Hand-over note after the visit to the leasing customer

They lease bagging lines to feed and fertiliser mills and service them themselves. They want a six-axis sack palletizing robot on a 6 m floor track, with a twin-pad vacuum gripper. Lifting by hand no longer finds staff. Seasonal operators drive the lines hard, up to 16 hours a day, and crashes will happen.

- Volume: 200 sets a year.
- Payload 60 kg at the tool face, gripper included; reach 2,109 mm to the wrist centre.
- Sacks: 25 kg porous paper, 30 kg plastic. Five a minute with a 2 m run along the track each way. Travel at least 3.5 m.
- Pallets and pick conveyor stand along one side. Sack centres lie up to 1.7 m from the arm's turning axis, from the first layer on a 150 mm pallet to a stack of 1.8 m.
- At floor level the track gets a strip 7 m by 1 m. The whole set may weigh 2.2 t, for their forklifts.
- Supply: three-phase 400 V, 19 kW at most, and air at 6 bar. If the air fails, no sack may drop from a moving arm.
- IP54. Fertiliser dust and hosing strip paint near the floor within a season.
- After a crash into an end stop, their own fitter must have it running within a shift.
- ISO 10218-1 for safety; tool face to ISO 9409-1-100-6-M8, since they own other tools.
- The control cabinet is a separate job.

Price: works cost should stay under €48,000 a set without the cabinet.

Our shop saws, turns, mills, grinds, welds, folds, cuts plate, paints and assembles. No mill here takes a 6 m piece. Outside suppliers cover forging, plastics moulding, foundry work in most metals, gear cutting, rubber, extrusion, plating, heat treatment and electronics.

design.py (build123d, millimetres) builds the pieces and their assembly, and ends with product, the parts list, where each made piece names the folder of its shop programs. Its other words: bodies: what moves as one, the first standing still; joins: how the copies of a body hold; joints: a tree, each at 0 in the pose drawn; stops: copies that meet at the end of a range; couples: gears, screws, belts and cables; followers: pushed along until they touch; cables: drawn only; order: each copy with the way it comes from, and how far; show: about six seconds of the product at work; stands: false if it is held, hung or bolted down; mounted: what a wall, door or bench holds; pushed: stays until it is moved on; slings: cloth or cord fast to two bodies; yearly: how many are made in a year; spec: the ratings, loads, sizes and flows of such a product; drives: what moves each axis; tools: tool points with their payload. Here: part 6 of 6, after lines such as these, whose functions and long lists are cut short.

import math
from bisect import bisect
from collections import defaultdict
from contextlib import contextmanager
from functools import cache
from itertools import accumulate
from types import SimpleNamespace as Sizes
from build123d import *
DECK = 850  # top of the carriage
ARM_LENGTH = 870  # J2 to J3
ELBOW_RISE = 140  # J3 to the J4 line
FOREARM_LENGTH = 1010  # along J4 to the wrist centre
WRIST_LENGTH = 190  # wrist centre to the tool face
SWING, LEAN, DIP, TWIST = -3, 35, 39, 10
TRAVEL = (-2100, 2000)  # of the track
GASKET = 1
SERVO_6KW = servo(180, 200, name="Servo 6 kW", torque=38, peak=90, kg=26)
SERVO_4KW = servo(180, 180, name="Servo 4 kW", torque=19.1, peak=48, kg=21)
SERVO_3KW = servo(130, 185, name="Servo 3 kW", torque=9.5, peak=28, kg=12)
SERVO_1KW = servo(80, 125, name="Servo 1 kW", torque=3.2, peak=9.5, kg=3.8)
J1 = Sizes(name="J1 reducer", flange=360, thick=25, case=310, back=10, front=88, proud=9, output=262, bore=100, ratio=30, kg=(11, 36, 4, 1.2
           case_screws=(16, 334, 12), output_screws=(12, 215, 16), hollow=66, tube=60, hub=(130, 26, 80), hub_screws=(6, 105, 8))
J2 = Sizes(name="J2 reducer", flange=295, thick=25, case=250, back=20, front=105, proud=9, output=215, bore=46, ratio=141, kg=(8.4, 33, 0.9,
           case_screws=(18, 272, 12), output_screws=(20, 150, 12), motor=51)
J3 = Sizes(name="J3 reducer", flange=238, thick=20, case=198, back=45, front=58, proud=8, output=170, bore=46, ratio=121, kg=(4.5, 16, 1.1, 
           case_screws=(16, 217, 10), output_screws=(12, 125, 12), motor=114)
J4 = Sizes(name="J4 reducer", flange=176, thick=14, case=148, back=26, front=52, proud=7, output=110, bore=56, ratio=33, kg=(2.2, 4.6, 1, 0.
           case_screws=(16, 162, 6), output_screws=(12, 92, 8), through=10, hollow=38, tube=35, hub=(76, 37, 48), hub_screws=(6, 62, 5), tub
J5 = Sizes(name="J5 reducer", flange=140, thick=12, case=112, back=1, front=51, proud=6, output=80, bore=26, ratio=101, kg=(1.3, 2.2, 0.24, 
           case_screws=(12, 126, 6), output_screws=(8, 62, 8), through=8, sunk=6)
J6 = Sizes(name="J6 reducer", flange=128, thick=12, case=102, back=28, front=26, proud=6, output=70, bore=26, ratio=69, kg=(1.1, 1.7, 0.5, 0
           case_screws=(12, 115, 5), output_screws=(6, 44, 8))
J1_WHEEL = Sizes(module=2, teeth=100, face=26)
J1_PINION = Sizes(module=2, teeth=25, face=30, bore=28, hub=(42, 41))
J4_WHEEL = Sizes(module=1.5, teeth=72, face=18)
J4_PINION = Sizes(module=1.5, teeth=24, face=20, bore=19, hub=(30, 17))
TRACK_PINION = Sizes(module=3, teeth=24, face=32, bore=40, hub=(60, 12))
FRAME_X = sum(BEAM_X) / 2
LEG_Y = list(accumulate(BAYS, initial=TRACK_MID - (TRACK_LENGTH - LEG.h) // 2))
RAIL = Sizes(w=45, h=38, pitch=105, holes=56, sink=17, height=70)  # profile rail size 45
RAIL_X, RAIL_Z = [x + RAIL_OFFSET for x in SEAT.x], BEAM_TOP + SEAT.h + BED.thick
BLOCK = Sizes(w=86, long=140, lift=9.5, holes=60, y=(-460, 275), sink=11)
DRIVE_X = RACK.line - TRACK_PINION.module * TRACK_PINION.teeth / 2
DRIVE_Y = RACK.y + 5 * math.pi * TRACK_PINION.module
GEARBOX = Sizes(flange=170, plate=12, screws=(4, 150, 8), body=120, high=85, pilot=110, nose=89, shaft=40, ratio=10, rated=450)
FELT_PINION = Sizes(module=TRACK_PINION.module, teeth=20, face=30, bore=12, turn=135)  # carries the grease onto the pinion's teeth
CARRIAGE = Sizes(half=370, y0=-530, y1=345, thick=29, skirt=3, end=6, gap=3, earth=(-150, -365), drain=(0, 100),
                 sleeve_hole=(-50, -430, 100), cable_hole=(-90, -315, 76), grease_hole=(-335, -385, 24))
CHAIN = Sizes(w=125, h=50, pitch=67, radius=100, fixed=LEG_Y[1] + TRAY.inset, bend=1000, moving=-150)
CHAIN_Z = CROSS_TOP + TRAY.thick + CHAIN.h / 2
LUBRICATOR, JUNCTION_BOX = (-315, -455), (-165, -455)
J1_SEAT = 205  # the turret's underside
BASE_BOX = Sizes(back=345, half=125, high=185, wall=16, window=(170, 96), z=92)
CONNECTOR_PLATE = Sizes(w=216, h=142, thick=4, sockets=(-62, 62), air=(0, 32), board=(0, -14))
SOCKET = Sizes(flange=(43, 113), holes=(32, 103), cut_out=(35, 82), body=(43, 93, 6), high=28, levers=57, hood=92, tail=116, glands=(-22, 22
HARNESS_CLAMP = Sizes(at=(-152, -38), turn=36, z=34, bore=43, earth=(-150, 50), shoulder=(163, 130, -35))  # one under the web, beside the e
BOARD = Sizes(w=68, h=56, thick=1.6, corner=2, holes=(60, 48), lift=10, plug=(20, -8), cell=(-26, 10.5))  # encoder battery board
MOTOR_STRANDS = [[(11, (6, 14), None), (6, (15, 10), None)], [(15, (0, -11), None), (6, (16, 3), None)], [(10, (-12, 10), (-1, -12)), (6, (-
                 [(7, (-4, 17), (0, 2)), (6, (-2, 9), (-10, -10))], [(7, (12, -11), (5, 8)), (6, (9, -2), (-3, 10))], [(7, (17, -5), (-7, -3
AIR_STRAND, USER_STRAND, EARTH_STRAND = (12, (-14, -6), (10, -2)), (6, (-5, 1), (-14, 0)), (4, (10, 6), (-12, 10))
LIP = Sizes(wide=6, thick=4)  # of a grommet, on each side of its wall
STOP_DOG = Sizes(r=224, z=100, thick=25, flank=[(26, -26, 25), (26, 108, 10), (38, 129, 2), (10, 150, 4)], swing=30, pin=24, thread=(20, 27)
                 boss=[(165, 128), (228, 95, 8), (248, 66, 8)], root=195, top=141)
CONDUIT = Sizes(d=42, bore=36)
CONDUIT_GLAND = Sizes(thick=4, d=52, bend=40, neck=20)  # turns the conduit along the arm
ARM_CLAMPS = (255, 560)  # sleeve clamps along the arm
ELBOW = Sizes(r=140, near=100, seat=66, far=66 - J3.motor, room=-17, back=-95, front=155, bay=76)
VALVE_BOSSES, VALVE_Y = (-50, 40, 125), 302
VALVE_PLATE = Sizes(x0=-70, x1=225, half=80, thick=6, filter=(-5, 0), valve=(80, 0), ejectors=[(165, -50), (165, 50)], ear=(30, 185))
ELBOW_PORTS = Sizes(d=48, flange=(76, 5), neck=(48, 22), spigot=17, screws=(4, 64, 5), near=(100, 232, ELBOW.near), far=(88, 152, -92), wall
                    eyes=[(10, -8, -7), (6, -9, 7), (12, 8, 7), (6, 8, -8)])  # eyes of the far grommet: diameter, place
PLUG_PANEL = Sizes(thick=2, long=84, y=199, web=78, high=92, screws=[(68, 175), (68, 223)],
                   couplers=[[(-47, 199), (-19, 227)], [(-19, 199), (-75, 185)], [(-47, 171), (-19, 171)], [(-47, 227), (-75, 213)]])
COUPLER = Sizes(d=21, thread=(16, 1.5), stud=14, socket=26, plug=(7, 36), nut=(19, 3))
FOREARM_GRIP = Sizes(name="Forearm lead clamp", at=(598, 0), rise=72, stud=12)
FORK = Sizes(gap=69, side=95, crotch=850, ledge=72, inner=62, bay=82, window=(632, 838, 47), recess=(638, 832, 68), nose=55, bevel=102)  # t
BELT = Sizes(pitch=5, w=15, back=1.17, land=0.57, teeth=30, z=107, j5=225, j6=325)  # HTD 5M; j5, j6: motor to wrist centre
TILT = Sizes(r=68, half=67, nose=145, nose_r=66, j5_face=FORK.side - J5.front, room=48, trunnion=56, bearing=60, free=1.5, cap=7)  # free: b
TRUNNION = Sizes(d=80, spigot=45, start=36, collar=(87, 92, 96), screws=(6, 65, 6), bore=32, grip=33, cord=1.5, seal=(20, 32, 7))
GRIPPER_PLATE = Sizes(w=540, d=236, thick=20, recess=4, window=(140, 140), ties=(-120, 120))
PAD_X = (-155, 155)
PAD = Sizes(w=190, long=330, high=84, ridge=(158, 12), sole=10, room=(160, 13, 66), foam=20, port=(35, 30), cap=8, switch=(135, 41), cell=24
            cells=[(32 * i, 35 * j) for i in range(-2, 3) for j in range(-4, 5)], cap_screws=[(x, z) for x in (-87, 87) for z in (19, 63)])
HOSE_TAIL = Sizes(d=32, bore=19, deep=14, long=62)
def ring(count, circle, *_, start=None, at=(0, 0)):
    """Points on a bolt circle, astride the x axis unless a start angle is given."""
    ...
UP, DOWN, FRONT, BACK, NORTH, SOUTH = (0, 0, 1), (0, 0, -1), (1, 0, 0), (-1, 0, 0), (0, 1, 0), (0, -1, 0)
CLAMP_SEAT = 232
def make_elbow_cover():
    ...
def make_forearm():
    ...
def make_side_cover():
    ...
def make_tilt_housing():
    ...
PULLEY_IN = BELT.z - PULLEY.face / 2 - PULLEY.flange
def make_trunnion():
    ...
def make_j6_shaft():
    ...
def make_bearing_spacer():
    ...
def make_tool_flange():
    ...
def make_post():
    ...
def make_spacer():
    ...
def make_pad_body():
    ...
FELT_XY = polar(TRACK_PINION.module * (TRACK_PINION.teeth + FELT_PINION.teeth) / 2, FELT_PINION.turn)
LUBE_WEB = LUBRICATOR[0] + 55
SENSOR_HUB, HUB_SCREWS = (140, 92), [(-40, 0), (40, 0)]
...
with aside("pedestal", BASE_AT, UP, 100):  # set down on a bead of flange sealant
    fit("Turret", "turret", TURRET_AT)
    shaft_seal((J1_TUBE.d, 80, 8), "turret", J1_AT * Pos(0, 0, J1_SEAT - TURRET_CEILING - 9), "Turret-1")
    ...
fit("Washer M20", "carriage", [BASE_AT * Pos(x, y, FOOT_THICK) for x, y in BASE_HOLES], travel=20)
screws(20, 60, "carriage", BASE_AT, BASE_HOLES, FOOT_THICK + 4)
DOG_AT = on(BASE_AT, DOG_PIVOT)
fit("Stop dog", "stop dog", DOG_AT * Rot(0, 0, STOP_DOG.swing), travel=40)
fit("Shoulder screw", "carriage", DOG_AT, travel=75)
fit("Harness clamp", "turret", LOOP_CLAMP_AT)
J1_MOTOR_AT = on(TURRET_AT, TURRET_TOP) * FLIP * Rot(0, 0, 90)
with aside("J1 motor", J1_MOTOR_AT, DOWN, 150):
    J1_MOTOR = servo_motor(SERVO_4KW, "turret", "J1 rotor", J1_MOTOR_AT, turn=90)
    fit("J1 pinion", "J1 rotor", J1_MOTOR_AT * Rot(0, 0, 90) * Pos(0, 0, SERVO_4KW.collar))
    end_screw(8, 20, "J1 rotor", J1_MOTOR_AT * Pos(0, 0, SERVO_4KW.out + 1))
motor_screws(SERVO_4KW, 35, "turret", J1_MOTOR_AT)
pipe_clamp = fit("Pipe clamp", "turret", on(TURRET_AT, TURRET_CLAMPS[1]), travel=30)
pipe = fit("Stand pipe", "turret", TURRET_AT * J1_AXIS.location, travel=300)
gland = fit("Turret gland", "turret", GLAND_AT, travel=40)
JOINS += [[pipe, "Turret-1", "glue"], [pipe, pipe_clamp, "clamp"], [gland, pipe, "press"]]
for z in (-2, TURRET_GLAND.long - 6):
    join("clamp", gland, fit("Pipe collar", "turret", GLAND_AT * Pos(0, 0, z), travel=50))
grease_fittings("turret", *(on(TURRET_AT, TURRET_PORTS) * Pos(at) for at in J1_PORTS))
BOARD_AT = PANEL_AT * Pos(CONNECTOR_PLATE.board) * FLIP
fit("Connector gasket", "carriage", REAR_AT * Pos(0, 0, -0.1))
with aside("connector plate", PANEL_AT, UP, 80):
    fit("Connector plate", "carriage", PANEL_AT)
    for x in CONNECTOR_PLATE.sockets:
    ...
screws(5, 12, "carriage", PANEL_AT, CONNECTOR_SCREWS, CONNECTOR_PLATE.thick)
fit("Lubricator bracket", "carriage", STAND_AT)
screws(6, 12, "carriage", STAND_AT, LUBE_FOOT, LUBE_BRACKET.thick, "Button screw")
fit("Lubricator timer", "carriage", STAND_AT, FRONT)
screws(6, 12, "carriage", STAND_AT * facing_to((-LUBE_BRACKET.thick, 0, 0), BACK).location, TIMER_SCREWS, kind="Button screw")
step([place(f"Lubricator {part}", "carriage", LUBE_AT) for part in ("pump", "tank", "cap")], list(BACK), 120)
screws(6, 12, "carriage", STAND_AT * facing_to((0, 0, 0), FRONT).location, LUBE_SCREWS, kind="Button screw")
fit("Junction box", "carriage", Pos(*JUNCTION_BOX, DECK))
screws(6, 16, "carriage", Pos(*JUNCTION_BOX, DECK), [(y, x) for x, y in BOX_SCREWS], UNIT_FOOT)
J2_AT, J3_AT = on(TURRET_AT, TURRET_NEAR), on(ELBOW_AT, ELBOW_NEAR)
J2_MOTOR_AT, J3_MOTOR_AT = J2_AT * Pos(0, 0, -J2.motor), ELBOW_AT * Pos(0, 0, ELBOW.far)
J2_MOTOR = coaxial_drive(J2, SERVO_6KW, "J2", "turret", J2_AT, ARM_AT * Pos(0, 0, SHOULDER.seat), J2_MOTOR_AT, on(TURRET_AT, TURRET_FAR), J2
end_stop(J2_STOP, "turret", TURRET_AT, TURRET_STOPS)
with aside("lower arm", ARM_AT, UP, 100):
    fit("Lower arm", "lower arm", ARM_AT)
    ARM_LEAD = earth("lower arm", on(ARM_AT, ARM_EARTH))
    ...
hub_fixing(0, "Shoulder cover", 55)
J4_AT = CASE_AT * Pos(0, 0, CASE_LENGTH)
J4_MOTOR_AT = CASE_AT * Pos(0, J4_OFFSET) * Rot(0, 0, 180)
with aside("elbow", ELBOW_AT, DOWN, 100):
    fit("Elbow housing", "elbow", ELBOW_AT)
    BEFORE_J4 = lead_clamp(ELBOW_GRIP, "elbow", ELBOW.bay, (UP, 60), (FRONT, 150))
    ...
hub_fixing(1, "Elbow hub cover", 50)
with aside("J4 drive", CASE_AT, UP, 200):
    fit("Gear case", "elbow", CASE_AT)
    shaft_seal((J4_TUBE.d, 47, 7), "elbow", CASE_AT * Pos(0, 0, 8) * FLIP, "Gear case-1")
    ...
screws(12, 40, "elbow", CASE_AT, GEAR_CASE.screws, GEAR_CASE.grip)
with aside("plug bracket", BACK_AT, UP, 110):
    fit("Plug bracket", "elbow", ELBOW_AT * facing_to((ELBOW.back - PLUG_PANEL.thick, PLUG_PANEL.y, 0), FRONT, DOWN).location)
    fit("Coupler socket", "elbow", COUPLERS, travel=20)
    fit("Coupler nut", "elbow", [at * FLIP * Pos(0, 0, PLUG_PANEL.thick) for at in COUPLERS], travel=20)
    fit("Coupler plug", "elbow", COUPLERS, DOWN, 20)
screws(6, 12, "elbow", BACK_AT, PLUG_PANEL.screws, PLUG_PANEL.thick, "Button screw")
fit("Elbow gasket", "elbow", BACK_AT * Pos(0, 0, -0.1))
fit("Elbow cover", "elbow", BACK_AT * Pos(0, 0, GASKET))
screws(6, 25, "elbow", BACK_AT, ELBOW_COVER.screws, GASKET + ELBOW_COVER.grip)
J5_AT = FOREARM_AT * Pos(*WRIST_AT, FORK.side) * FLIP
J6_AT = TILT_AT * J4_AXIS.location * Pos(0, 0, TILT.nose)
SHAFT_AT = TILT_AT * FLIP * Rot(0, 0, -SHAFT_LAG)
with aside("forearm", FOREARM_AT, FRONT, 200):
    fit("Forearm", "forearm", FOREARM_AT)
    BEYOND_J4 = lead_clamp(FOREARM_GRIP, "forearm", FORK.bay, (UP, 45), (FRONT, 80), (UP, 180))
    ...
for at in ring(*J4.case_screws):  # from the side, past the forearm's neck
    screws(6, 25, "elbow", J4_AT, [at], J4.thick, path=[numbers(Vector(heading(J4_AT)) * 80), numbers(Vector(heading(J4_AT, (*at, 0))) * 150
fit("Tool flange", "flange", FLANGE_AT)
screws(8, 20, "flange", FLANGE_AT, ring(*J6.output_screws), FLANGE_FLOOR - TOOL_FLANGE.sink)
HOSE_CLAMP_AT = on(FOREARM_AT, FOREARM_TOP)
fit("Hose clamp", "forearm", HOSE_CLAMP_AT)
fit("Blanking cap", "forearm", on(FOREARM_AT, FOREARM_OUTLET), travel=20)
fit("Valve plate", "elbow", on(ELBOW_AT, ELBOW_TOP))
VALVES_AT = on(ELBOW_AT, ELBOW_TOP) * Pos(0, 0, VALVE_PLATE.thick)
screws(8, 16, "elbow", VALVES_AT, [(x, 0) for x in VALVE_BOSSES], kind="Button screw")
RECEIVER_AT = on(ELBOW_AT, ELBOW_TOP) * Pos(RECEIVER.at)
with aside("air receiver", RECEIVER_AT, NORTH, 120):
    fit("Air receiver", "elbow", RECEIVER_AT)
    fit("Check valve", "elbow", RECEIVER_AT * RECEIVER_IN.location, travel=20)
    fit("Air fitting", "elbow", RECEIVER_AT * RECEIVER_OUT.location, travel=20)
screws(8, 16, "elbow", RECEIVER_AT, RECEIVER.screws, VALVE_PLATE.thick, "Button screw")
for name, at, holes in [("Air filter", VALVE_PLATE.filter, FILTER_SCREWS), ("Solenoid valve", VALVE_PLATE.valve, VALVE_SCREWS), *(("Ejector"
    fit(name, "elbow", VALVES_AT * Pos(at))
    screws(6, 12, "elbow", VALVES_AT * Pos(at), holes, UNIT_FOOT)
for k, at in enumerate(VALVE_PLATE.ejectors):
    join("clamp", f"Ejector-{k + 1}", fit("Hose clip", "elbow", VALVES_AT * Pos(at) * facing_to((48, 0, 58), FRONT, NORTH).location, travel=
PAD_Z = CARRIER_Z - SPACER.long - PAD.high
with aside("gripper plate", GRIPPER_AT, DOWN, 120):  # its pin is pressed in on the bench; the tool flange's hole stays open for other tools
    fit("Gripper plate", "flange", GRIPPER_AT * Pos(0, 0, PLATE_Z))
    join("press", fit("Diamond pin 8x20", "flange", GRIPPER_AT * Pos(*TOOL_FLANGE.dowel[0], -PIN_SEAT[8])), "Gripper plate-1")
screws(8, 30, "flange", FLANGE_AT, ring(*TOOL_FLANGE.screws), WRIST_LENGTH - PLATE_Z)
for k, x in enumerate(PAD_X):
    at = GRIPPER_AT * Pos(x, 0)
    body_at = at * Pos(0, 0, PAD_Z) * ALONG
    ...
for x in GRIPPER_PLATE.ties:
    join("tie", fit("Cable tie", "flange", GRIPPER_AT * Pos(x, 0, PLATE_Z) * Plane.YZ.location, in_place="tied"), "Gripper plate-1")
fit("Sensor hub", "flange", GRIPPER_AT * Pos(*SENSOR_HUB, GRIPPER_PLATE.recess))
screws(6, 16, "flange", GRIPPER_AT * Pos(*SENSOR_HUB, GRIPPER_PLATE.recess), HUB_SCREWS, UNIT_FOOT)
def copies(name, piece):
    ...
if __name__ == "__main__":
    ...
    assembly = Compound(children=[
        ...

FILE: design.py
        *copies("Coupler nut", make_nut(COUPLER.thread[0], *COUPLER.nut)),  # Coupler nut
        *copies("Coupler plug", make_coupler_plug()),  # Coupler plug
        *copies("Elbow gasket", make_elbow_gasket()),  # Elbow gasket
        *copies("Elbow cover", make_elbow_cover()),  # Elbow cover
        *copies("Forearm", make_forearm()),  # Forearm
        *copies("Forearm lead clamp", make_lead_clamp(FOREARM_GRIP)),  # Forearm lead clamp
        *copies("Shaft seal 80x100", make_shaft_seal(TRUNNION.d, 100, 7)),  # Shaft seal 80x100
        *copies("Tilt housing", make_tilt_housing()),  # Tilt housing
        *copies("Sealing cap", make_sealing_cap()),  # Sealing cap
        *copies("J6 reducer case", make_reducer_case(J6)),  # J6 reducer case
        *copies("J6 reducer carrier", make_reducer_carrier(J6)),  # J6 reducer carrier
        *copies("J6 reducer input", make_reducer_input(J6)),  # J6 reducer input
        *copies("J6 reducer bearing", make_reducer_bearing(J6)),  # J6 reducer bearing
        *copies("J6 reducer shaft seal", make_reducer_seal(J6)),  # J6 reducer shaft seal
        *copies("O ring 98x2", make_o_ring(98, 2)),  # O ring 98x2
        *copies("O ring 45x1.5", make_o_ring(TRUNNION.spigot, TRUNNION.cord)),  # O ring 45x1.5
        *copies("Bearing 6204 inner", make_bearing_ring(20, 47, 14, outer=False)),  # Bearing 6204 inner
        *copies("Bearing 6204 outer", make_bearing_ring(20, 47, 14, outer=True)),  # Bearing 6204 outer
        *copies("Bevel gear", make_bevel_gear()),  # Bevel gear
        *copies("Shim", make_shim()),  # Shim
        *copies("End washer M4", make_ring(*END_WASHERS[4])),  # End washer M4
        *copies("J5 reducer case", make_reducer_case(J5)),  # J5 reducer case
        *copies("J5 reducer carrier", make_reducer_carrier(J5)),  # J5 reducer carrier
        *copies("J5 reducer input", make_reducer_input(J5)),  # J5 reducer input
        *copies("J5 reducer bearing", make_reducer_bearing(J5)),  # J5 reducer bearing
        *copies("J5 reducer shaft seal", make_reducer_seal(J5)),  # J5 reducer shaft seal
        *copies("O ring 108x2", make_o_ring(108, 2)),  # O ring 108x2
        *copies("Trunnion", make_trunnion()),  # Trunnion
        *copies("Bearing 6816 inner", make_bearing_ring(80, 100, 10, outer=False)),  # Bearing 6816 inner
        *copies("Bearing 6816 outer", make_bearing_ring(80, 100, 10, outer=True)),  # Bearing 6816 outer
        *copies("Bearing 6002 inner", make_bearing_ring(15, 32, 9, outer=False)),  # Bearing 6002 inner
        *copies("Bearing 6002 outer", make_bearing_ring(15, 32, 9, outer=True)),  # Bearing 6002 outer
        *copies("Shaft seal 20x32", make_shaft_seal(*TRUNNION.seal)),  # Shaft seal 20x32
        *copies("J6 shaft", make_j6_shaft()),  # J6 shaft
        *copies("Bearing spacer", make_bearing_spacer()),  # Bearing spacer
        *copies("Key 4x14", make_key(4, 14)),  # Key 4x14
        *copies("Key 6x12", make_key(6, 12)),  # Key 6x12
        *copies("Motor plate", make_motor_plate()),  # Motor plate
        *copies("Motor pulley", make_pulley(PULLEY_IN - FORK.ledge - SERVO_1KW.collar)),  # Motor pulley
        *copies("Driven pulley", make_pulley(0)),  # Driven pulley
        *copies("J5 belt", make_belt(BELT.j5)),  # J5 belt
        *copies("Side gasket", make_side_gasket()),  # Side gasket
        *copies("Side cover", make_side_cover()),  # Side cover
        *copies("J6 belt", make_belt(BELT.j6)),  # J6 belt
        *copies("Tool flange", make_tool_flange()),  # Tool flange
        *copies("Hose clamp", make_hose_clamp()),  # Hose clamp
        *copies("Blanking cap", make_blanking_cap()),  # Blanking cap
        *copies("Valve plate", make_valve_plate()),  # Valve plate
        *copies("Air receiver", make_air_receiver()),  # Air receiver
        *copies("Check valve", make_air_fitting(CHECK_VALVE_LENGTH)),  # Check valve
        *copies("Air fitting", make_air_fitting(FITTING_LENGTH)),  # Air fitting
        *copies("Air filter", make_air_filter()),  # Air filter
        *copies("Solenoid valve", make_solenoid_valve()),  # Solenoid valve
        *copies("Ejector", make_ejector()),  # Ejector
        *copies("Hose clip", make_hose_clip()),  # Hose clip
        *copies("Gripper plate", make_gripper_plate()),  # Gripper plate
        *copies("Pad body", make_pad_body()),  # Pad body
        *copies("Pad gasket", make_pad_gasket()),  # Pad gasket
        *copies("Pad cap", make_pad_cap()),  # Pad cap
        *copies("Pad screen", make_pad_screen()),  # Pad screen
        *copies("Pad foam", make_pad_foam()),  # Pad foam
        *copies("Hose tail", make_hose_tail()),  # Hose tail
        *copies("Vacuum switch", make_vacuum_switch()),  # Vacuum switch
        *copies("Spacer", make_spacer()),  # Spacer
        *copies("Pad carrier", make_pad_carrier()),  # Pad carrier
        *copies("Post", make_post()),  # Post

        *copies("Cable tie", make_cable_tie()),  # Cable tie
        *copies("Sensor hub", make_sensor_hub()),  # Sensor hub
        *copies("Screw M6x10", make_cap_screw(6, 10)),  # Screw M6x10
        *copies("Screw M6x8", make_cap_screw(6, 8)),  # Screw M6x8
        *copies("Button screw M6x10", make_button_screw(6, 10)),  # Button screw M6x10
        *copies("Button screw M6x12", make_button_screw(6, 12)),  # Button screw M6x12
        *copies("Screw M12x40", make_cap_screw(12, 40)),  # Screw M12x40
        *copies("Screw M8x35", make_cap_screw(8, 35)),  # Screw M8x35
        *copies("Screw M8x25", make_cap_screw(8, 25)),  # Screw M8x25
        *copies("Screw M8x16", make_cap_screw(8, 16)),  # Screw M8x16
        *copies("Screw M12x25", make_cap_screw(12, 25)),  # Screw M12x25
        *copies("Button screw M5x10", make_button_screw(5, 10)),  # Button screw M5x10
        *copies("Screw M6x16", make_cap_screw(6, 16)),  # Screw M6x16
        *copies("Screw M8x40", make_cap_screw(8, 40)),  # Screw M8x40
        *copies("Screw M12x45", make_cap_screw(12, 45)),  # Screw M12x45
        *copies("Screw M16x55", make_cap_screw(16, 55)),  # Screw M16x55
        *copies("Screw M6x20", make_cap_screw(6, 20)),  # Screw M6x20
        *copies("Screw M20x60", make_cap_screw(20, 60)),  # Screw M20x60
        *copies("Screw M10x30", make_cap_screw(10, 30)),  # Screw M10x30
        *copies("Screw M10x20", make_cap_screw(10, 20)),  # Screw M10x20
        *copies("Hex screw M10x45", make_hex_screw(10, 45, 16, 6.4)),  # Hex screw M10x45
        *copies("Screw M8x60", make_cap_screw(8, 60)),  # Screw M8x60
        *copies("Screw M8x20", make_cap_screw(8, 20)),  # Screw M8x20
        *copies("Screw M12x35", make_cap_screw(12, 35)),  # Screw M12x35
        *copies("Screw M4x8", make_cap_screw(4, 8)),  # Screw M4x8
        *copies("Screw M3x6", make_cap_screw(3, 6)),  # Screw M3x6
        *copies("Screw M5x12", make_cap_screw(5, 12)),  # Screw M5x12
        *copies("Screw M8x30", make_cap_screw(8, 30)),  # Screw M8x30
        *copies("Screw M12x55", make_cap_screw(12, 55)),  # Screw M12x55
        *copies("Button screw M5x12", make_button_screw(5, 12)),  # Button screw M5x12
        *copies("Screw M10x35", make_cap_screw(10, 35)),  # Screw M10x35
        *copies("Screw M12x50", make_cap_screw(12, 50)),  # Screw M12x50
        *copies("Screw M5x25", make_cap_screw(5, 25)),  # Screw M5x25
        *copies("Screw M6x25", make_cap_screw(6, 25)),  # Screw M6x25
        *copies("Screw M4x12", make_cap_screw(4, 12)),  # Screw M4x12
        *copies("Screw M5x16", make_cap_screw(5, 16)),  # Screw M5x16
        *copies("Screw M4x10", make_cap_screw(4, 10)),  # Screw M4x10
        *copies("Screw M5x20", make_cap_screw(5, 20)),  # Screw M5x20
        *copies("Screw M8x55", make_cap_screw(8, 55)),  # Screw M8x55
        *copies("Screw M6x45", make_cap_screw(6, 45)),  # Screw M6x45
        *copies("Screw M5x14", make_cap_screw(5, 14)),  # Screw M5x14
        *copies("Screw M6x12", make_cap_screw(6, 12)),  # Screw M6x12
        *copies("Button screw M8x16", make_button_screw(8, 16)),  # Button screw M8x16
        *copies("Button screw M5x20", make_button_screw(5, 20)),  # Button screw M5x20
    ])


def hinge(name, fixed, moving, frame, axis=UP, span=None, pose=0):
    return {"name": name, "type": "hinge", "on": fixed, "moves": moving, "at": point(frame, 0, 0, 0), "axis": heading(frame, axis), **({"range": [a - pose for a in span]} if span else {})}


def geared(follows, drive, ratio, a, b):
    return {"follows": follows, "drive": drive, "ratio": ratio, "between": [a, b], "unit": True}


def drive(joint, motor, servo, ratio, speed, limit, efficiency=0.82, **more):
    """What the motor gives through its gearing, held to the reducer's own rating, limit. The rated torque holds up to the motor's rated power; speed is the top of a short move."""
    rated, peak = min(servo.torque * ratio * efficiency, limit), min(servo.peak * ratio * efficiency, 2.5 * limit)
    return {"joint": joint, "by": motor, "rated": round(rated), "peak": round(peak), "speed": speed, "brake": True, **more}


J1_STAGE, J4_STAGE = J1_WHEEL.teeth / J1_PINION.teeth, J4_WHEEL.teeth / J4_PINION.teeth
PINION_R = TRACK_PINION.module * TRACK_PINION.teeth / 2


# ================================================================ cables and hoses
# Rails, all from the controller's cabinet, through the chain:
#   560 V DC link from 3 x 400 V, 19 kW: seven servo stages, 60 A peak for J2, 35 A for J1 and J3, 20 A for the track, 8 A for J4 to J6.
#     Each motor's power cable (4 x 6 for J2, else 4 x 2.5 or 4 x 0.75 mm2, all for 90 C) also carries its brake's pair,
#     which parts from it in the base and ends in the signal socket; the track motor's goes through to the cabinet.
#     J2 draws 25 A at rated torque; in the bundle its cores bear 28 A for good, and its contacts 70 A.
#   24 V, 10 A: a brake output for each axis; valves, pressure switch, vacuum switches and lubricator on the I/O board, by the signal lines.
#   5 V, 2 A: an encoder input for each axis, by its own screened cable; 3.6 V from the battery board keeps the count of turns.
#   Air, 6 bar: dress pack, filter, check valve, receiver, valve, ejectors; for blowing off: inlet, harness, valve, the ejectors' blow-off ports; vacuum by the two pale hoses.
#     With its coil dead the suction valve is open, so a sack stays held; to let go it shuts, and the other valve blows the pads off and clean.
#     If the air fails, the filter's pressure switch stops the axes in 0.6 s, while the check valve shuts and the receiver drives the ejectors on.
#     It then still has 3.7 bar, and the pads hold 760 N where 38 kg need 525; on paper 540 N where 25 kg need 345. The sack drops only from an arm at rest.
# The cabinet has the main breaker, a fuse for each low-voltage rail, and in each stage an overload trip for its motor.
# Its two-channel stop circuit cuts all seven stages and drops the brakes.
# Earth: a core of each power cable to its motor and the casting that carries it, and leads of 6 mm2 to frame, deck, base and lower arm.


def into_plug(body, m, at, which, way):
    """The last station of a motor's cable; way, in the motor's axes, is the side that the plug opens to."""
    middle, half = plugs(m)[which]
    return [[body, point(at, *(c + w * h for c, w, h in zip(middle, way, half))), heading(at, -Vector(way))]]


def cable(d, finish, *ways):
    return {"d": d, "finish": finish, "through": [station for way in ways for station in way]}


BLACK, GREY, PALE, BLUE, GREEN = "#1b1b1d rubber", "#8b8782 plastic", "#bdb4a4 plastic", "#3b6fb4 plastic", "#8fae2c plastic"
PANEL_X = -BASE_BOX.back - GASKET - CONNECTOR_PLATE.thick
SOCKET_Y = [-x for x in CONNECTOR_PLATE.sockets]
INLET = (-CONNECTOR_PLATE.air[0], BASE_BOX.z + CONNECTOR_PLATE.air[1])

TO_ELBOW = [["lower arm", point(CONDUIT_AT * GLAND_MOUTH.location, 0, 0, z), heading(ARM_AT, FRONT)] for z in (-CONDUIT_GLAND.neck, 0)] + route(
    "elbow", (52, 178, 236, (4, 10, -5)), *((*ELBOW_PORTS.near[:2], ELBOW.near + z, DOWN) for z in (ELBOW_PORTS.neck[1], 0)))
INTO_ELBOW = IN_ARM + TO_ELBOW + route("elbow", (*ELBOW_PORTS.near[:2], ELBOW.near - 10, DOWN))
# The leads of J5 and J6 twist between their two clamps, 550 apart: they are torsion cables with wrapped screens, made for 360 degrees a metre
TO_FOREARM = BEFORE_J4 + route("elbow", (135, ELBOW_RISE, 0, FRONT)) + route("forearm", (290, 0, 0, FRONT), (470, -26, -4, FRONT)) + BEYOND_J4
FAR_EYES = [route("elbow", *((ELBOW_PORTS.far[0] + x, ELBOW_PORTS.far[1] + y, ELBOW_PORTS.far[2] + z, DOWN) for z in (ELBOW_PORTS.wall + LIP.thick, -LIP.thick))) for _, x, y in ELBOW_PORTS.eyes]


def from_socket(k, rise, across=0):
    """The first station of a line, behind the power socket (0) or the signal socket (1)."""
    return route("carriage", (PANEL_X + 18, SOCKET_Y[k] + across, BASE_BOX.z + rise, FRONT))


def to_coupler(d, x, y):
    """Back past the J4 motor's near side, into a coupler's plug."""
    end = COUPLER.plug[1] - PLUG_PANEL.thick / 2
    return route("elbow", (48, (y + ELBOW_PORTS.near[1]) / 2, 54, (-80, y - ELBOW_PORTS.near[1], 0)), (x + 3.2 * d, y, end + 3.2 * d, BACK), (x, y, end, DOWN))


def from_coupler(d, x, y):
    """Out of a coupler's socket, and forward past the J4 motor's far side."""
    end = -COUPLER.socket - PLUG_PANEL.thick / 2
    return route("elbow", (x, y, end, DOWN), (x + 3.4 * d, y, end - 3.4 * d, FRONT))


def down_j4(across, up):
    return beside(TO_FOREARM, across, up)


MOTOR_LINES = [  # body, motor, its place, plug side, and the last stretch of its power and its encoder line
    ("turret", SERVO_4KW, J1_MOTOR_AT, DOWN, [
        route("turret", (-28, 648, -10, BACK), (-150, 592, -24, (-10, -2, 0)), (-227, 520, -14, SOUTH)),
        route("turret", (-26, 632, 4, (-9, 0, 4)), (-120, 585, 30, (-10, -3, 0)), (-190, 568, 28, (-10, -4, 0)))]),
    ("turret", SERVO_6KW, J2_MOTOR_AT, NORTH, [
        route("turret", (-14, 672, -65, DOWN), (8, 590, -160, (4, -9, -3))), route("turret", (0, 655, -65, DOWN), (20, 570, -190, (4, -8, -5)))]),
    ("elbow", SERVO_4KW, J3_MOTOR_AT, FRONT, [
        route("elbow", (60, 174, -38, (7, -7, 0))) + FAR_EYES[0], route("elbow", (58, 186, -42, (6, -8, 0))) + FAR_EYES[1]]),
    ("elbow", SERVO_1KW, J4_MOTOR_AT, UP, [
        route("elbow", (80, 172, -52, (10, -3, 0)), (105, 166, -29, UP), (82, 166, -6, BACK)), route("elbow", (95, 170, -46, (10, -2, 0)), (124, 160, -12, UP), (85, 164, 18, BACK))]),
    ("forearm", SERVO_1KW, J5_MOTOR_AT, UP, [
        down_j4(-4, 4) + route("forearm", (668, 52, 22, FRONT), (712, 52, 30, FRONT), (738, 14, 18, (0, -10, -6))),
        down_j4(4, 4) + route("forearm", (668, 52, 8, FRONT), (712, 52, 10, FRONT), (740, 24, -12, (0, -6, -10)))]),
    ("forearm", SERVO_1KW, J6_MOTOR_AT, UP, [down_j4(-4, -4), down_j4(4, -4)])]
CABLES = []
for n, (body, m, at, side, branches) in enumerate(MOTOR_LINES):
    for k, (line, branch) in enumerate(zip(MOTOR_STRANDS[n], branches)):
        d, lead = line[0], branch + into_plug(body, m, at, k, side)
        if body == "turret":
            way = strand(line) + lead
        else:
            coupler = PLUG_PANEL.couplers[n - 2][k]
            way = strand(line, INTO_ELBOW) + to_coupler(d, *coupler)
            CABLES.append(cable(d, BLACK, from_coupler(d, *coupler), lead))
        CABLES.append(cable(d, BLACK, from_socket(k, 8 * n - 20), way))
        if k == 0:  # the brake's pair: from the signal socket into the power cable's jacket, and on inside it
            CABLES.append(cable(3, BLACK, from_socket(1, 34, 4 * n - 10), way))
CABLES += [
    cable(HARNESS_CLAMP.bore - 1, BLACK, J2_LOOP),  # woven sleeve
    cable(CONDUIT.d, BLACK, TO_ELBOW),  # corrugated conduit
    cable(3, "red plastic", [["carriage", point(BOARD_AT, *BOARD.plug, BOARD.lift + BOARD.thick + 6), heading(BOARD_AT)]], route("carriage", (PANEL_X + 18, SOCKET_Y[1], BASE_BOX.z - 26, BACK))),
    cable(AIR_STRAND[0], PALE, route("carriage", (PANEL_X + 10, *INLET, FRONT)), strand(AIR_STRAND, INTO_ELBOW),  # blow-off air, to the valve
          route("elbow", (100, 190, 50, SOUTH), (98, 152, 8, DOWN)), FAR_EYES[2],
          route("elbow", (160, 210, -156, (3, 10, 0)), (VALVE_PLATE.valve[0] + 14, VALVE_Y + 28, -52, UP))),
    cable(USER_STRAND[0], BLACK, from_socket(1, 26), strand(USER_STRAND, INTO_ELBOW),  # user lines, to the valve
          route("elbow", (110, 190, 54, SOUTH), (108, 148, 12, DOWN)), FAR_EYES[3],
          route("elbow", (176, 205, -152, (3, 10, 0)), (VALVE_PLATE.valve[0] + 14, VALVE_Y + 48, -52, UP)))]

# From the chain's end, through the deck: to the connector plate, the track motor, and the junction box for the lubricator.
# The chain's cables are made for a bend of 7.5 diameters. Those of 11 and 12 lie on its outer layer (R108), thinner ones on the inner (R92):
# none bends tighter than 9 diameters, and the ejectors' air tube of 14 at 7.7
FROM_CHAIN = CHAIN_TOP - CHAIN.h / 2 - DECK
BUSH_PLACES = ring(4, 20) + ring(10, 48, start=18)


def to_deck(x, layer, hole, dx, dy):
    return route("carriage", (FRAME_X + x, CHAIN.moving, FROM_CHAIN + 8 * layer, SOUTH), (hole[0] + dx, hole[1] + dy, -CARRIAGE.thick - 25, UP), (hole[0] + dx, hole[1] + dy, LIP.thick, UP))


GLANDS = [(y, BASE_BOX.z + rise, SOCKET.tail) for y in SOCKET_Y for rise in SOCKET.glands]
FEEDS = [  # diameter, place and layer in the chain, height of the run, the gland where it ends, and its hole in that
    (11, -47, 1, 62, GLANDS[0], (-7, -4)),  # power for J1
    (10, -47, -1, 74, GLANDS[0], (7, -4)),  # power for J3
    (12, -34, 1, 86, GLANDS[0], (0, 7)),  # power for J4 to J6
    (11, -21, 1, 99, GLANDS[1], (-7, 0)), (11, -8, 1, 111, GLANDS[1], (7, 0)),  # power for J2: two of 4 x 2.5 mm2 in parallel, for 32 A
    (10, -35, -1, 40, GLANDS[2], (-7, 0)), (10, -23, -1, 51, GLANDS[2], (7, 0)),  # encoders, three in each
    (10, -11, -1, 122, GLANDS[3], (-7, 0)),  # brakes
    (10, 1, -1, 133, GLANDS[3], (7, 0)),  # user lines
    (12, 5, 1, 145, (*INLET, 10), (0, 0))]  # air
CABLES += [cable(d, GREY, to_deck(x, layer, CARRIAGE.cable_hole, *at),
                 route("carriage", (-190, -320, run, BACK), (-430, -270, run, (-10, 6, 0)), (PANEL_X - SOCKET.tail - 105 - y / 3 - dy, y - 85, z + dz, NORTH), (PANEL_X - deep, y + dy, z + dz, FRONT)))
           for (d, x, layer, run, (y, z, deep), (dy, dz)), at in zip(FEEDS, BUSH_PLACES)]
CABLES += [cable(d, BLACK, to_deck(x, layer, CARRIAGE.cable_hole, *BUSH_PLACES[12 + k]), route("carriage", (0, -350, 130, (8, -3, 6)), (90, -450, z, (8, -4, 3))), into_plug("carriage", SERVO_3KW, TRACK_MOTOR_AT, k, BACK))
           for k, (d, x, layer, z) in enumerate(((11, 18, 1, 230), (6, 12, -1, 275)))]
CABLES += [
    cable(6, GREY, to_deck(22, -1, CARRIAGE.cable_hole, *BUSH_PLACES[11]), route("carriage", (-125, -368, 45, (-7, -7, 0)), (JUNCTION_BOX[0], JUNCTION_BOX[1] + 45, 40, SOUTH))),
    cable(5, PALE, route("carriage", (JUNCTION_BOX[0] - 18, JUNCTION_BOX[1] - 45, 50, SOUTH), (-215, -525, 110, UP), (LUBE_WEB + 30, LUBRICATOR[1] - 20, 180, UP))),
    cable(5, PALE, route("carriage", (LUBE_WEB + 14, LUBRICATOR[1] - 42, 200, SOUTH), (-285, -530, 160, (-6, 0, -8)), (LUBRICATOR[0], LUBRICATOR[1] - 38, 120, NORTH))),
    cable(12, BLACK, to_deck(31, 1, CARRIAGE.sleeve_hole, 0, 12)),  # the dress pack's signal lines, and its air
    cable(14, PALE, to_deck(45, 1, CARRIAGE.sleeve_hole, 0, -12))]

# Earth leads
TO_PE = from_socket(0, -32)
CABLES += [
    cable(4, GREEN, route("frame", (FRAME_X - 30, CHAIN.fixed - 15, CHAIN_Z, SOUTH), (FRAME_X - 60, LEG_Y[1] - 12, CHAIN_Z + 45, (-5, 2, 8)), (FRAME_X - 105, LEG_Y[1] + 26, CHAIN_Z + 60, (-8, 4, -3))), FRAME_EARTH),
    cable(4, GREEN, to_deck(30, -1, CARRIAGE.cable_hole, *BUSH_PLACES[10]), route("carriage", (-128, -352, 48, (-8, -6, 0))), DECK_EARTH),
    cable(4, GREEN, TO_PE, route("carriage", (-230, 20, 56, (10, -6, -1)), (-170, -50, 42, FRONT)), BASE_EARTH),
    cable(4, GREEN, TO_PE, strand(EARTH_STRAND, IN_ARM[:-2]), route("lower arm", (755, 0, 166, FRONT), (ARM_LENGTH - 35, 0, 186, (10, 0, 3))), ARM_LEAD)]

# Grease tubes from the lubricator to the four blocks, and into the felt pinion's axle
FELT_X, FELT_Y = DRIVE_X + FELT_XY[0], DRIVE_Y + FELT_XY[1]
GREASED = [[(x, y + way * (BLOCK.long / 2 - 2), -45, (0, -way, 0))] for x in RAIL_X[::-1] for y, way in zip(BLOCK.y, (1, -1))] + [[(FELT_X, FELT_Y + 8, -55, SOUTH)]]
UNDER_DECK = [[(-235, -335, -50, FRONT)], [(-300, -250, -48, NORTH), (-230, 100, -45, NORTH)], [(-230, -250, -42, FRONT), (230, -250, -42, FRONT)],
              [(-230, -240, -42, FRONT), (210, -225, -42, (10, 4, 0)), (290, 80, -45, NORTH)], [(-230, -260, -42, FRONT), (100, -275, -48, (10, -3, 0))]]
CABLES += [cable(4, PALE, route("carriage", (LUBRICATOR[0] + x - CARRIAGE.grease_hole[0] - 20, LUBRICATOR[1] + 38, 60 + 2 * (y - CARRIAGE.grease_hole[1]), NORTH), (x, y, 0, DOWN), (x, y, -CARRIAGE.thick, DOWN), *way, *end))
           for (x, y), way, end in zip(ring(5, 9, at=CARRIAGE.grease_hole), UNDER_DECK, GREASED)]

# Dress pack: the sleeve, the grey conduit with the signal lines, the valve's lines, and the vacuum hoses.
# It has slack for the palletizing cycle, with J1 from -135 to 30 degrees; while it is fitted, the controller narrows J1 and J3 to J6 to suit
CLAMP_Z = CLAMP_SEAT + CLAMP_RISE + SLEEVE_D / 2
EYES = [[["forearm", point(HOSE_CLAMP_AT, x, *eye), heading(HOSE_CLAMP_AT, FRONT)] for x in (-12, 12)] for eye in HOSE_EYES]
UNITS_Y = VALVE_Y + VALVE_PLATE.thick
TAIL_Z, HUB_TOP = PAD_Z + PAD.high + HOSE_TAIL.long, GRIPPER_PLATE.recess + 26
CABLES += [
    cable(SLEEVE_D, BLACK, route("carriage", (*CARRIAGE.sleeve_hole[:2], 0, UP), (75, -535, 235, (6, -5, 7)), (235, -580, 420, (5, 2, 8))),
          route("lower arm", (75, -50, 420, (6, 4, -7)), (ARM_CLAMPS[0] - 12, 0, CLAMP_Z, FRONT), (ARM_CLAMPS[1] + 35, 0, CLAMP_Z, FRONT))),
    cable(HOSE_D, GREY, route("lower arm", (ARM_CLAMPS[1] + 35, 8, CLAMP_Z + 8, FRONT), (790, 48, 300, (10, 2, 0))), route("elbow", (-10, 190, 272, (5, 8, -2)), (125, 305, 210, (9, 4, -4)), (345, 345, 115, (10, -1, -4))),
          EYES[0], route("forearm", (810, 205, 23, (10, 3, 0)), (1090, 276, 5, (10, 0, -1)), (1236, 170, -28, (0, -10, -2))), route("flange", (SENSOR_HUB[0] - 12, SENSOR_HUB[1], HUB_TOP, (-3, 2, -10)))),
    cable(SUPPLY_D, PALE, route("lower arm", (ARM_CLAMPS[1] + 35, 14, CLAMP_Z - 24, FRONT), (685, 112, 245, (6, 7, -4))),  # air for the ejectors, in a chafe sleeve
          route("elbow", (-158, -125, 150, (-3, 4, -9)), (-192, 5, -5, (-1, 8, -5)), (-180, 215, -84, (3, 9, -2)), (-85, 324, -98, (8, 5, 1)), (-22, 346, -30, UP))),
    cable(4, BLACK, [["elbow", point(VALVES_AT * Pos(VALVE_PLATE.filter) * FILTER_AT.location, 56, 0, 55), heading(ELBOW_AT, DOWN)]],  # pressure switch, to the user lines at the valve
          route("elbow", (15, UNITS_Y + 52, -88, FRONT), (VALVE_PLATE.valve[0] - 16, UNITS_Y + 40, -52, UP))),
    cable(22, BLACK, route("elbow", (VALVE_PLATE.valve[0], UNITS_Y + 40, 52, UP), (150, 318, 128, (10, -3, 0)), (335, 275, 90, (10, -1, -3))), EYES[3],
          route("forearm", (830, 108, 20, FRONT), (1060, 108, 0, (10, -1, -1))), route("flange", (SENSOR_HUB[0] + 18, SENSOR_HUB[1], HUB_TOP, DOWN))),
    cable(20, BLACK, route("elbow", (VALVE_PLATE.valve[0], UNITS_Y + 128, 26, NORTH), (150, 512, 0, (10, 6, -2)))),  # both ejectors' tubes in one sleeve
    cable(12, BLUE, route("elbow", (-8, UNITS_Y + 75, 0, (8, 6, 0)), (38, UNITS_Y + 98, -58, (3, -1, -10)), (165, 275, -182, SOUTH)),  # filter to receiver, and receiver to valve
          [["elbow", point(RECEIVER_AT * RECEIVER_IN.location, 0, 0, CHECK_VALVE_LENGTH - z), heading(ELBOW_AT, BACK)] for z in (0, 16)]),
    cable(12, BLUE, [["elbow", point(RECEIVER_AT * RECEIVER_OUT.location, 0, 0, FITTING_LENGTH - z), heading(ELBOW_AT, FRONT)] for z in (16, 0)],
          route("elbow", (146, 266, -132, NORTH), (VALVE_PLATE.valve[0] - 8, UNITS_Y + 22, -52, UP)))]
for (x, y), eye, pad_x, down in zip(VALVE_PLATE.ejectors, EYES[1:3], PAD_X[::-1], (
        route("forearm", (830, 140, 30, FRONT), (1040, 128, 10, (10, -1, -1))), route("forearm", (830, 150, -40, (10, -2, -3)), (1040, 70, -165, (8, -6, -2))) + route("flange", (-60, 140, 70, (-7, -4, -5))))):
    CABLES += [
        cable(10, BLACK, route("elbow", (150, 512, y / 12, (10, 6, 0)), (222, 478, 0.5 * -y, (0, -10, 0)), (x + 33, UNITS_Y + 82, -y, BACK))),
        cable(6, BLACK, route("elbow", (VALVE_PLATE.valve[0], UNITS_Y + 128, -26 - y / 6, NORTH), (108, UNITS_Y + 160, -y / 2 - 6, (60, 0, 44 - y)),  # blow-off
                              (x + BLOW_PORT.at[0], UNITS_Y + BLOW_PORT.top, -y - BLOW_PORT.at[1], SOUTH))),
        cable(HOSE_D - 2, PALE, route("elbow", *((x + on_spigot, UNITS_Y + 58, -y, FRONT) for on_spigot in (36, 60))), eye, down, route("flange", (pad_x + PAD.port[0], PAD.port[1], 10, DOWN), (pad_x + PAD.port[0], PAD.port[1], TAIL_Z - 40, DOWN))),
        cable(4, BLACK, route("flange", (SENSOR_HUB[0] + pad_x / 10, SENSOR_HUB[1] + 15, 18, NORTH), (pad_x / 2 + SENSOR_HUB[0], 150, -30, (pad_x / 20, 0, -8)), (pad_x + PAD.w / 2 + 26, PAD.switch[0], PAD_Z + PAD.switch[1] + 15, DOWN)))]

product = {
    "name": "Six-axis sack palletizing robot on a floor track",
    "yearly": 200,

    "pieces": PIECES,
    "bodies": dict(BODIES),
    "joins": JOINS,
    "joints": [
        {"name": "track", "type": "slide", "on": "frame", "moves": "carriage", "at": [RAIL_X[0], BLOCK.y[0], RAIL_Z + RAIL.h], "axis": [0, 1, 0], "range": list(TRAVEL)},
        hinge("J1", "carriage", "turret", BASE_AT * Pos(0, 0, J1_SEAT - J1.thick), UP, (-180, 180), SWING),
        hinge("J2", "turret", "lower arm", J2_AT, UP, (-135, 90), -LEAN),
        hinge("J3", "lower arm", "elbow", J3_AT, UP, (-80, 170), LEAN - DIP),
        hinge("J4", "elbow", "forearm", J4_AT, UP, (-190, 190)),
        hinge("J5", "forearm", "wrist", J5_AT * Pos(0, 0, 20), DOWN, (-125, 125), DIP - 90),
        hinge("J6", "wrist", "flange", J6_AT, UP, (-360, 360), -TWIST),
        hinge("stop dog", "carriage", "stop dog", DOG_AT * Pos(0, 0, STOP_DOG.thick / 2), DOWN, (0, 2 * STOP_DOG.swing)),
        hinge("track pinion", "carriage", "track pinion", GEARBOX_AT),
        hinge("felt pinion", "carriage", "felt pinion", FELT_AT * Pos(0, 0, FELT_DROP)),
        hinge("track rotor", "carriage", "track rotor", TRACK_MOTOR_AT),
        hinge("J1 input", "turret", "J1 input", J1_AT, DOWN),
        hinge("J1 rotor", "turret", "J1 rotor", J1_MOTOR_AT, DOWN),
        hinge("J2 rotor", "turret", "J2 rotor", J2_MOTOR_AT),
        hinge("J3 rotor", "elbow", "J3 rotor", J3_MOTOR_AT),
        hinge("J4 input", "elbow", "J4 input", J4_AT),
        hinge("J4 rotor", "elbow", "J4 rotor", J4_MOTOR_AT),
        hinge("J5 input", "forearm", "J5 input", J5_AT, DOWN),
        hinge("J5 rotor", "forearm", "J5 rotor", FOREARM_AT * Pos(FOREARM_LENGTH - BELT.j5, 0, FORK.ledge)),
        hinge("J6 input", "wrist", "J6 input", J6_AT),
        hinge("J6 shaft", "wrist", "J6 shaft", SHAFT_AT * Pos(0, 0, TILT.trunnion)),
        hinge("J6 rotor", "forearm", "J6 rotor", FOREARM_AT * Pos(FOREARM_LENGTH - BELT.j6, 0, -FORK.ledge), DOWN)],
    "stops": [{"joint": "track", "at": at, "between": [f"Carriage end-{k + 1}", f"Buffer-{k + 1}"]} for k, at in enumerate(TRAVEL)]
    + [{"joint": "stop dog", "at": at, "between": ["Stop dog-1", "Base-1"]} for at in (0, 2 * STOP_DOG.swing)],
    "followers": [{"joint": "stop dog", "between": ["Stop dog-1", "Turret-1"], "pushed": True}],
    "couples": [
        {"follows": "track pinion", "drive": "track", "ratio": math.degrees(1 / PINION_R), "between": ["Track pinion-1", "Rack-1"]},
        {"follows": "felt pinion", "drive": "track pinion", "ratio": -TRACK_PINION.teeth / FELT_PINION.teeth, "between": ["Felt pinion-1", "Track pinion-1"]},
        geared("track rotor", "track pinion", GEARBOX.ratio, "Track gearbox coupling-1", "Track gearbox carrier-1"),
        geared("J1 input", "J1", J1.ratio, "J1 reducer input-1", "J1 reducer carrier-1"),
        {"follows": "J1 rotor", "drive": "J1 input", "ratio": -J1_STAGE, "between": ["J1 pinion-1", "J1 wheel-1"]},
        geared("J2 rotor", "J2", J2.ratio, "J2 reducer input-1", "J2 reducer carrier-1"),
        geared("J3 rotor", "J3", -J3.ratio, "J3 reducer input-1", "J3 reducer carrier-1"),
        geared("J4 input", "J4", -J4.ratio, "J4 reducer input-1", "J4 reducer carrier-1"),
        {"follows": "J4 rotor", "drive": "J4 input", "ratio": -J4_STAGE, "between": ["J4 pinion-1", "J4 wheel-1"]},
        geared("J5 input", "J5", -J5.ratio, "J5 reducer input-1", "J5 reducer carrier-1"),
        {"follows": "J5 rotor", "drive": "J5 input", "between": ["Motor pulley-1", "Driven pulley-1"], "belt": "J5 belt-1"},
        geared("J6 input", "J6", -J6.ratio, "J6 reducer input-1", "J6 reducer carrier-1"),
        {"follows": "J6 shaft", "drive": "J6 input", "ratio": -1, "between": ["Bevel gear-2", "Bevel gear-1"]},
        {"follows": "J6 rotor", "drive": "J6 shaft", "between": ["Motor pulley-2", "Driven pulley-2"], "belt": "J6 belt-1"}],
    "drives": [
        drive("track", TRACK_MOTOR, SERVO_3KW, GEARBOX.ratio * 1000 / PINION_R, 1100, GEARBOX.rated * 1000 / PINION_R, 0.92),
        drive("J1", J1_MOTOR, SERVO_4KW, J1.ratio * J1_STAGE, 120, J1.rated),  # J1 to J3 are held to what their end stops can take
        drive("J2", J2_MOTOR, SERVO_6KW, J2.ratio, 120, J2.rated),
        drive("J3", J3_MOTOR, SERVO_4KW, J3.ratio, 120, J3.rated),
        drive("J4", J4_MOTOR, SERVO_1KW, J4.ratio * J4_STAGE, 250, J4.rated),
        drive("J5", J5_MOTOR, SERVO_1KW, J5.ratio, 250, J5.rated),
        drive("J6", J6_MOTOR, SERVO_1KW, J6.ratio, 355, J6.rated, **{"with": "J5"})],
    "tools": [{"on": "Tool flange-1", "at": point(FLANGE_AT, 0, 0, WRIST_LENGTH), "payload_kg": 60}],
    "stands": False,  # anchored, in a fenced cell that also guards rack and pinion; the fence is left out
    "mounted": ANCHORS,
    "slings": [[name, "frame", "carriage"] for name in ("Front bellows-1", "Rear bellows-1")],
    "cables": CABLES,
    "order": STEPS[0],
    "show": [{"move": {"J2": -12, "J3": -4, "J5": 16}, "seconds": 0.8},
             {"move": {"J2": 26, "J3": -14, "J5": -12}, "seconds": 1},
             {"move": {"track": -2070, "J1": -40, "J4": 20, "J6": -90}, "seconds": 1.8},
             {"move": {"J2": -26, "J3": 24, "J4": 0, "J5": 2}, "seconds": 1},
             {"move": {"track": 0, "J1": 0, "J2": 0, "J3": 0, "J5": 0, "J6": 0}, "seconds": 1.8}],
    "spec": {"grams": 1755000, "volts": 400, "watts": 19000, "ip": 54,
             # 0.6 bar below the room's air, not above it
             "flows": [{"of": "air", "bar": 0.6, "in": point(GRIPPER_AT, x, 0, PAD_Z + 2), "out": point(GRIPPER_AT, x + PAD.port[0], PAD.port[1], TAIL_Z - 4), "bore": 1} for x in PAD_X]},
}
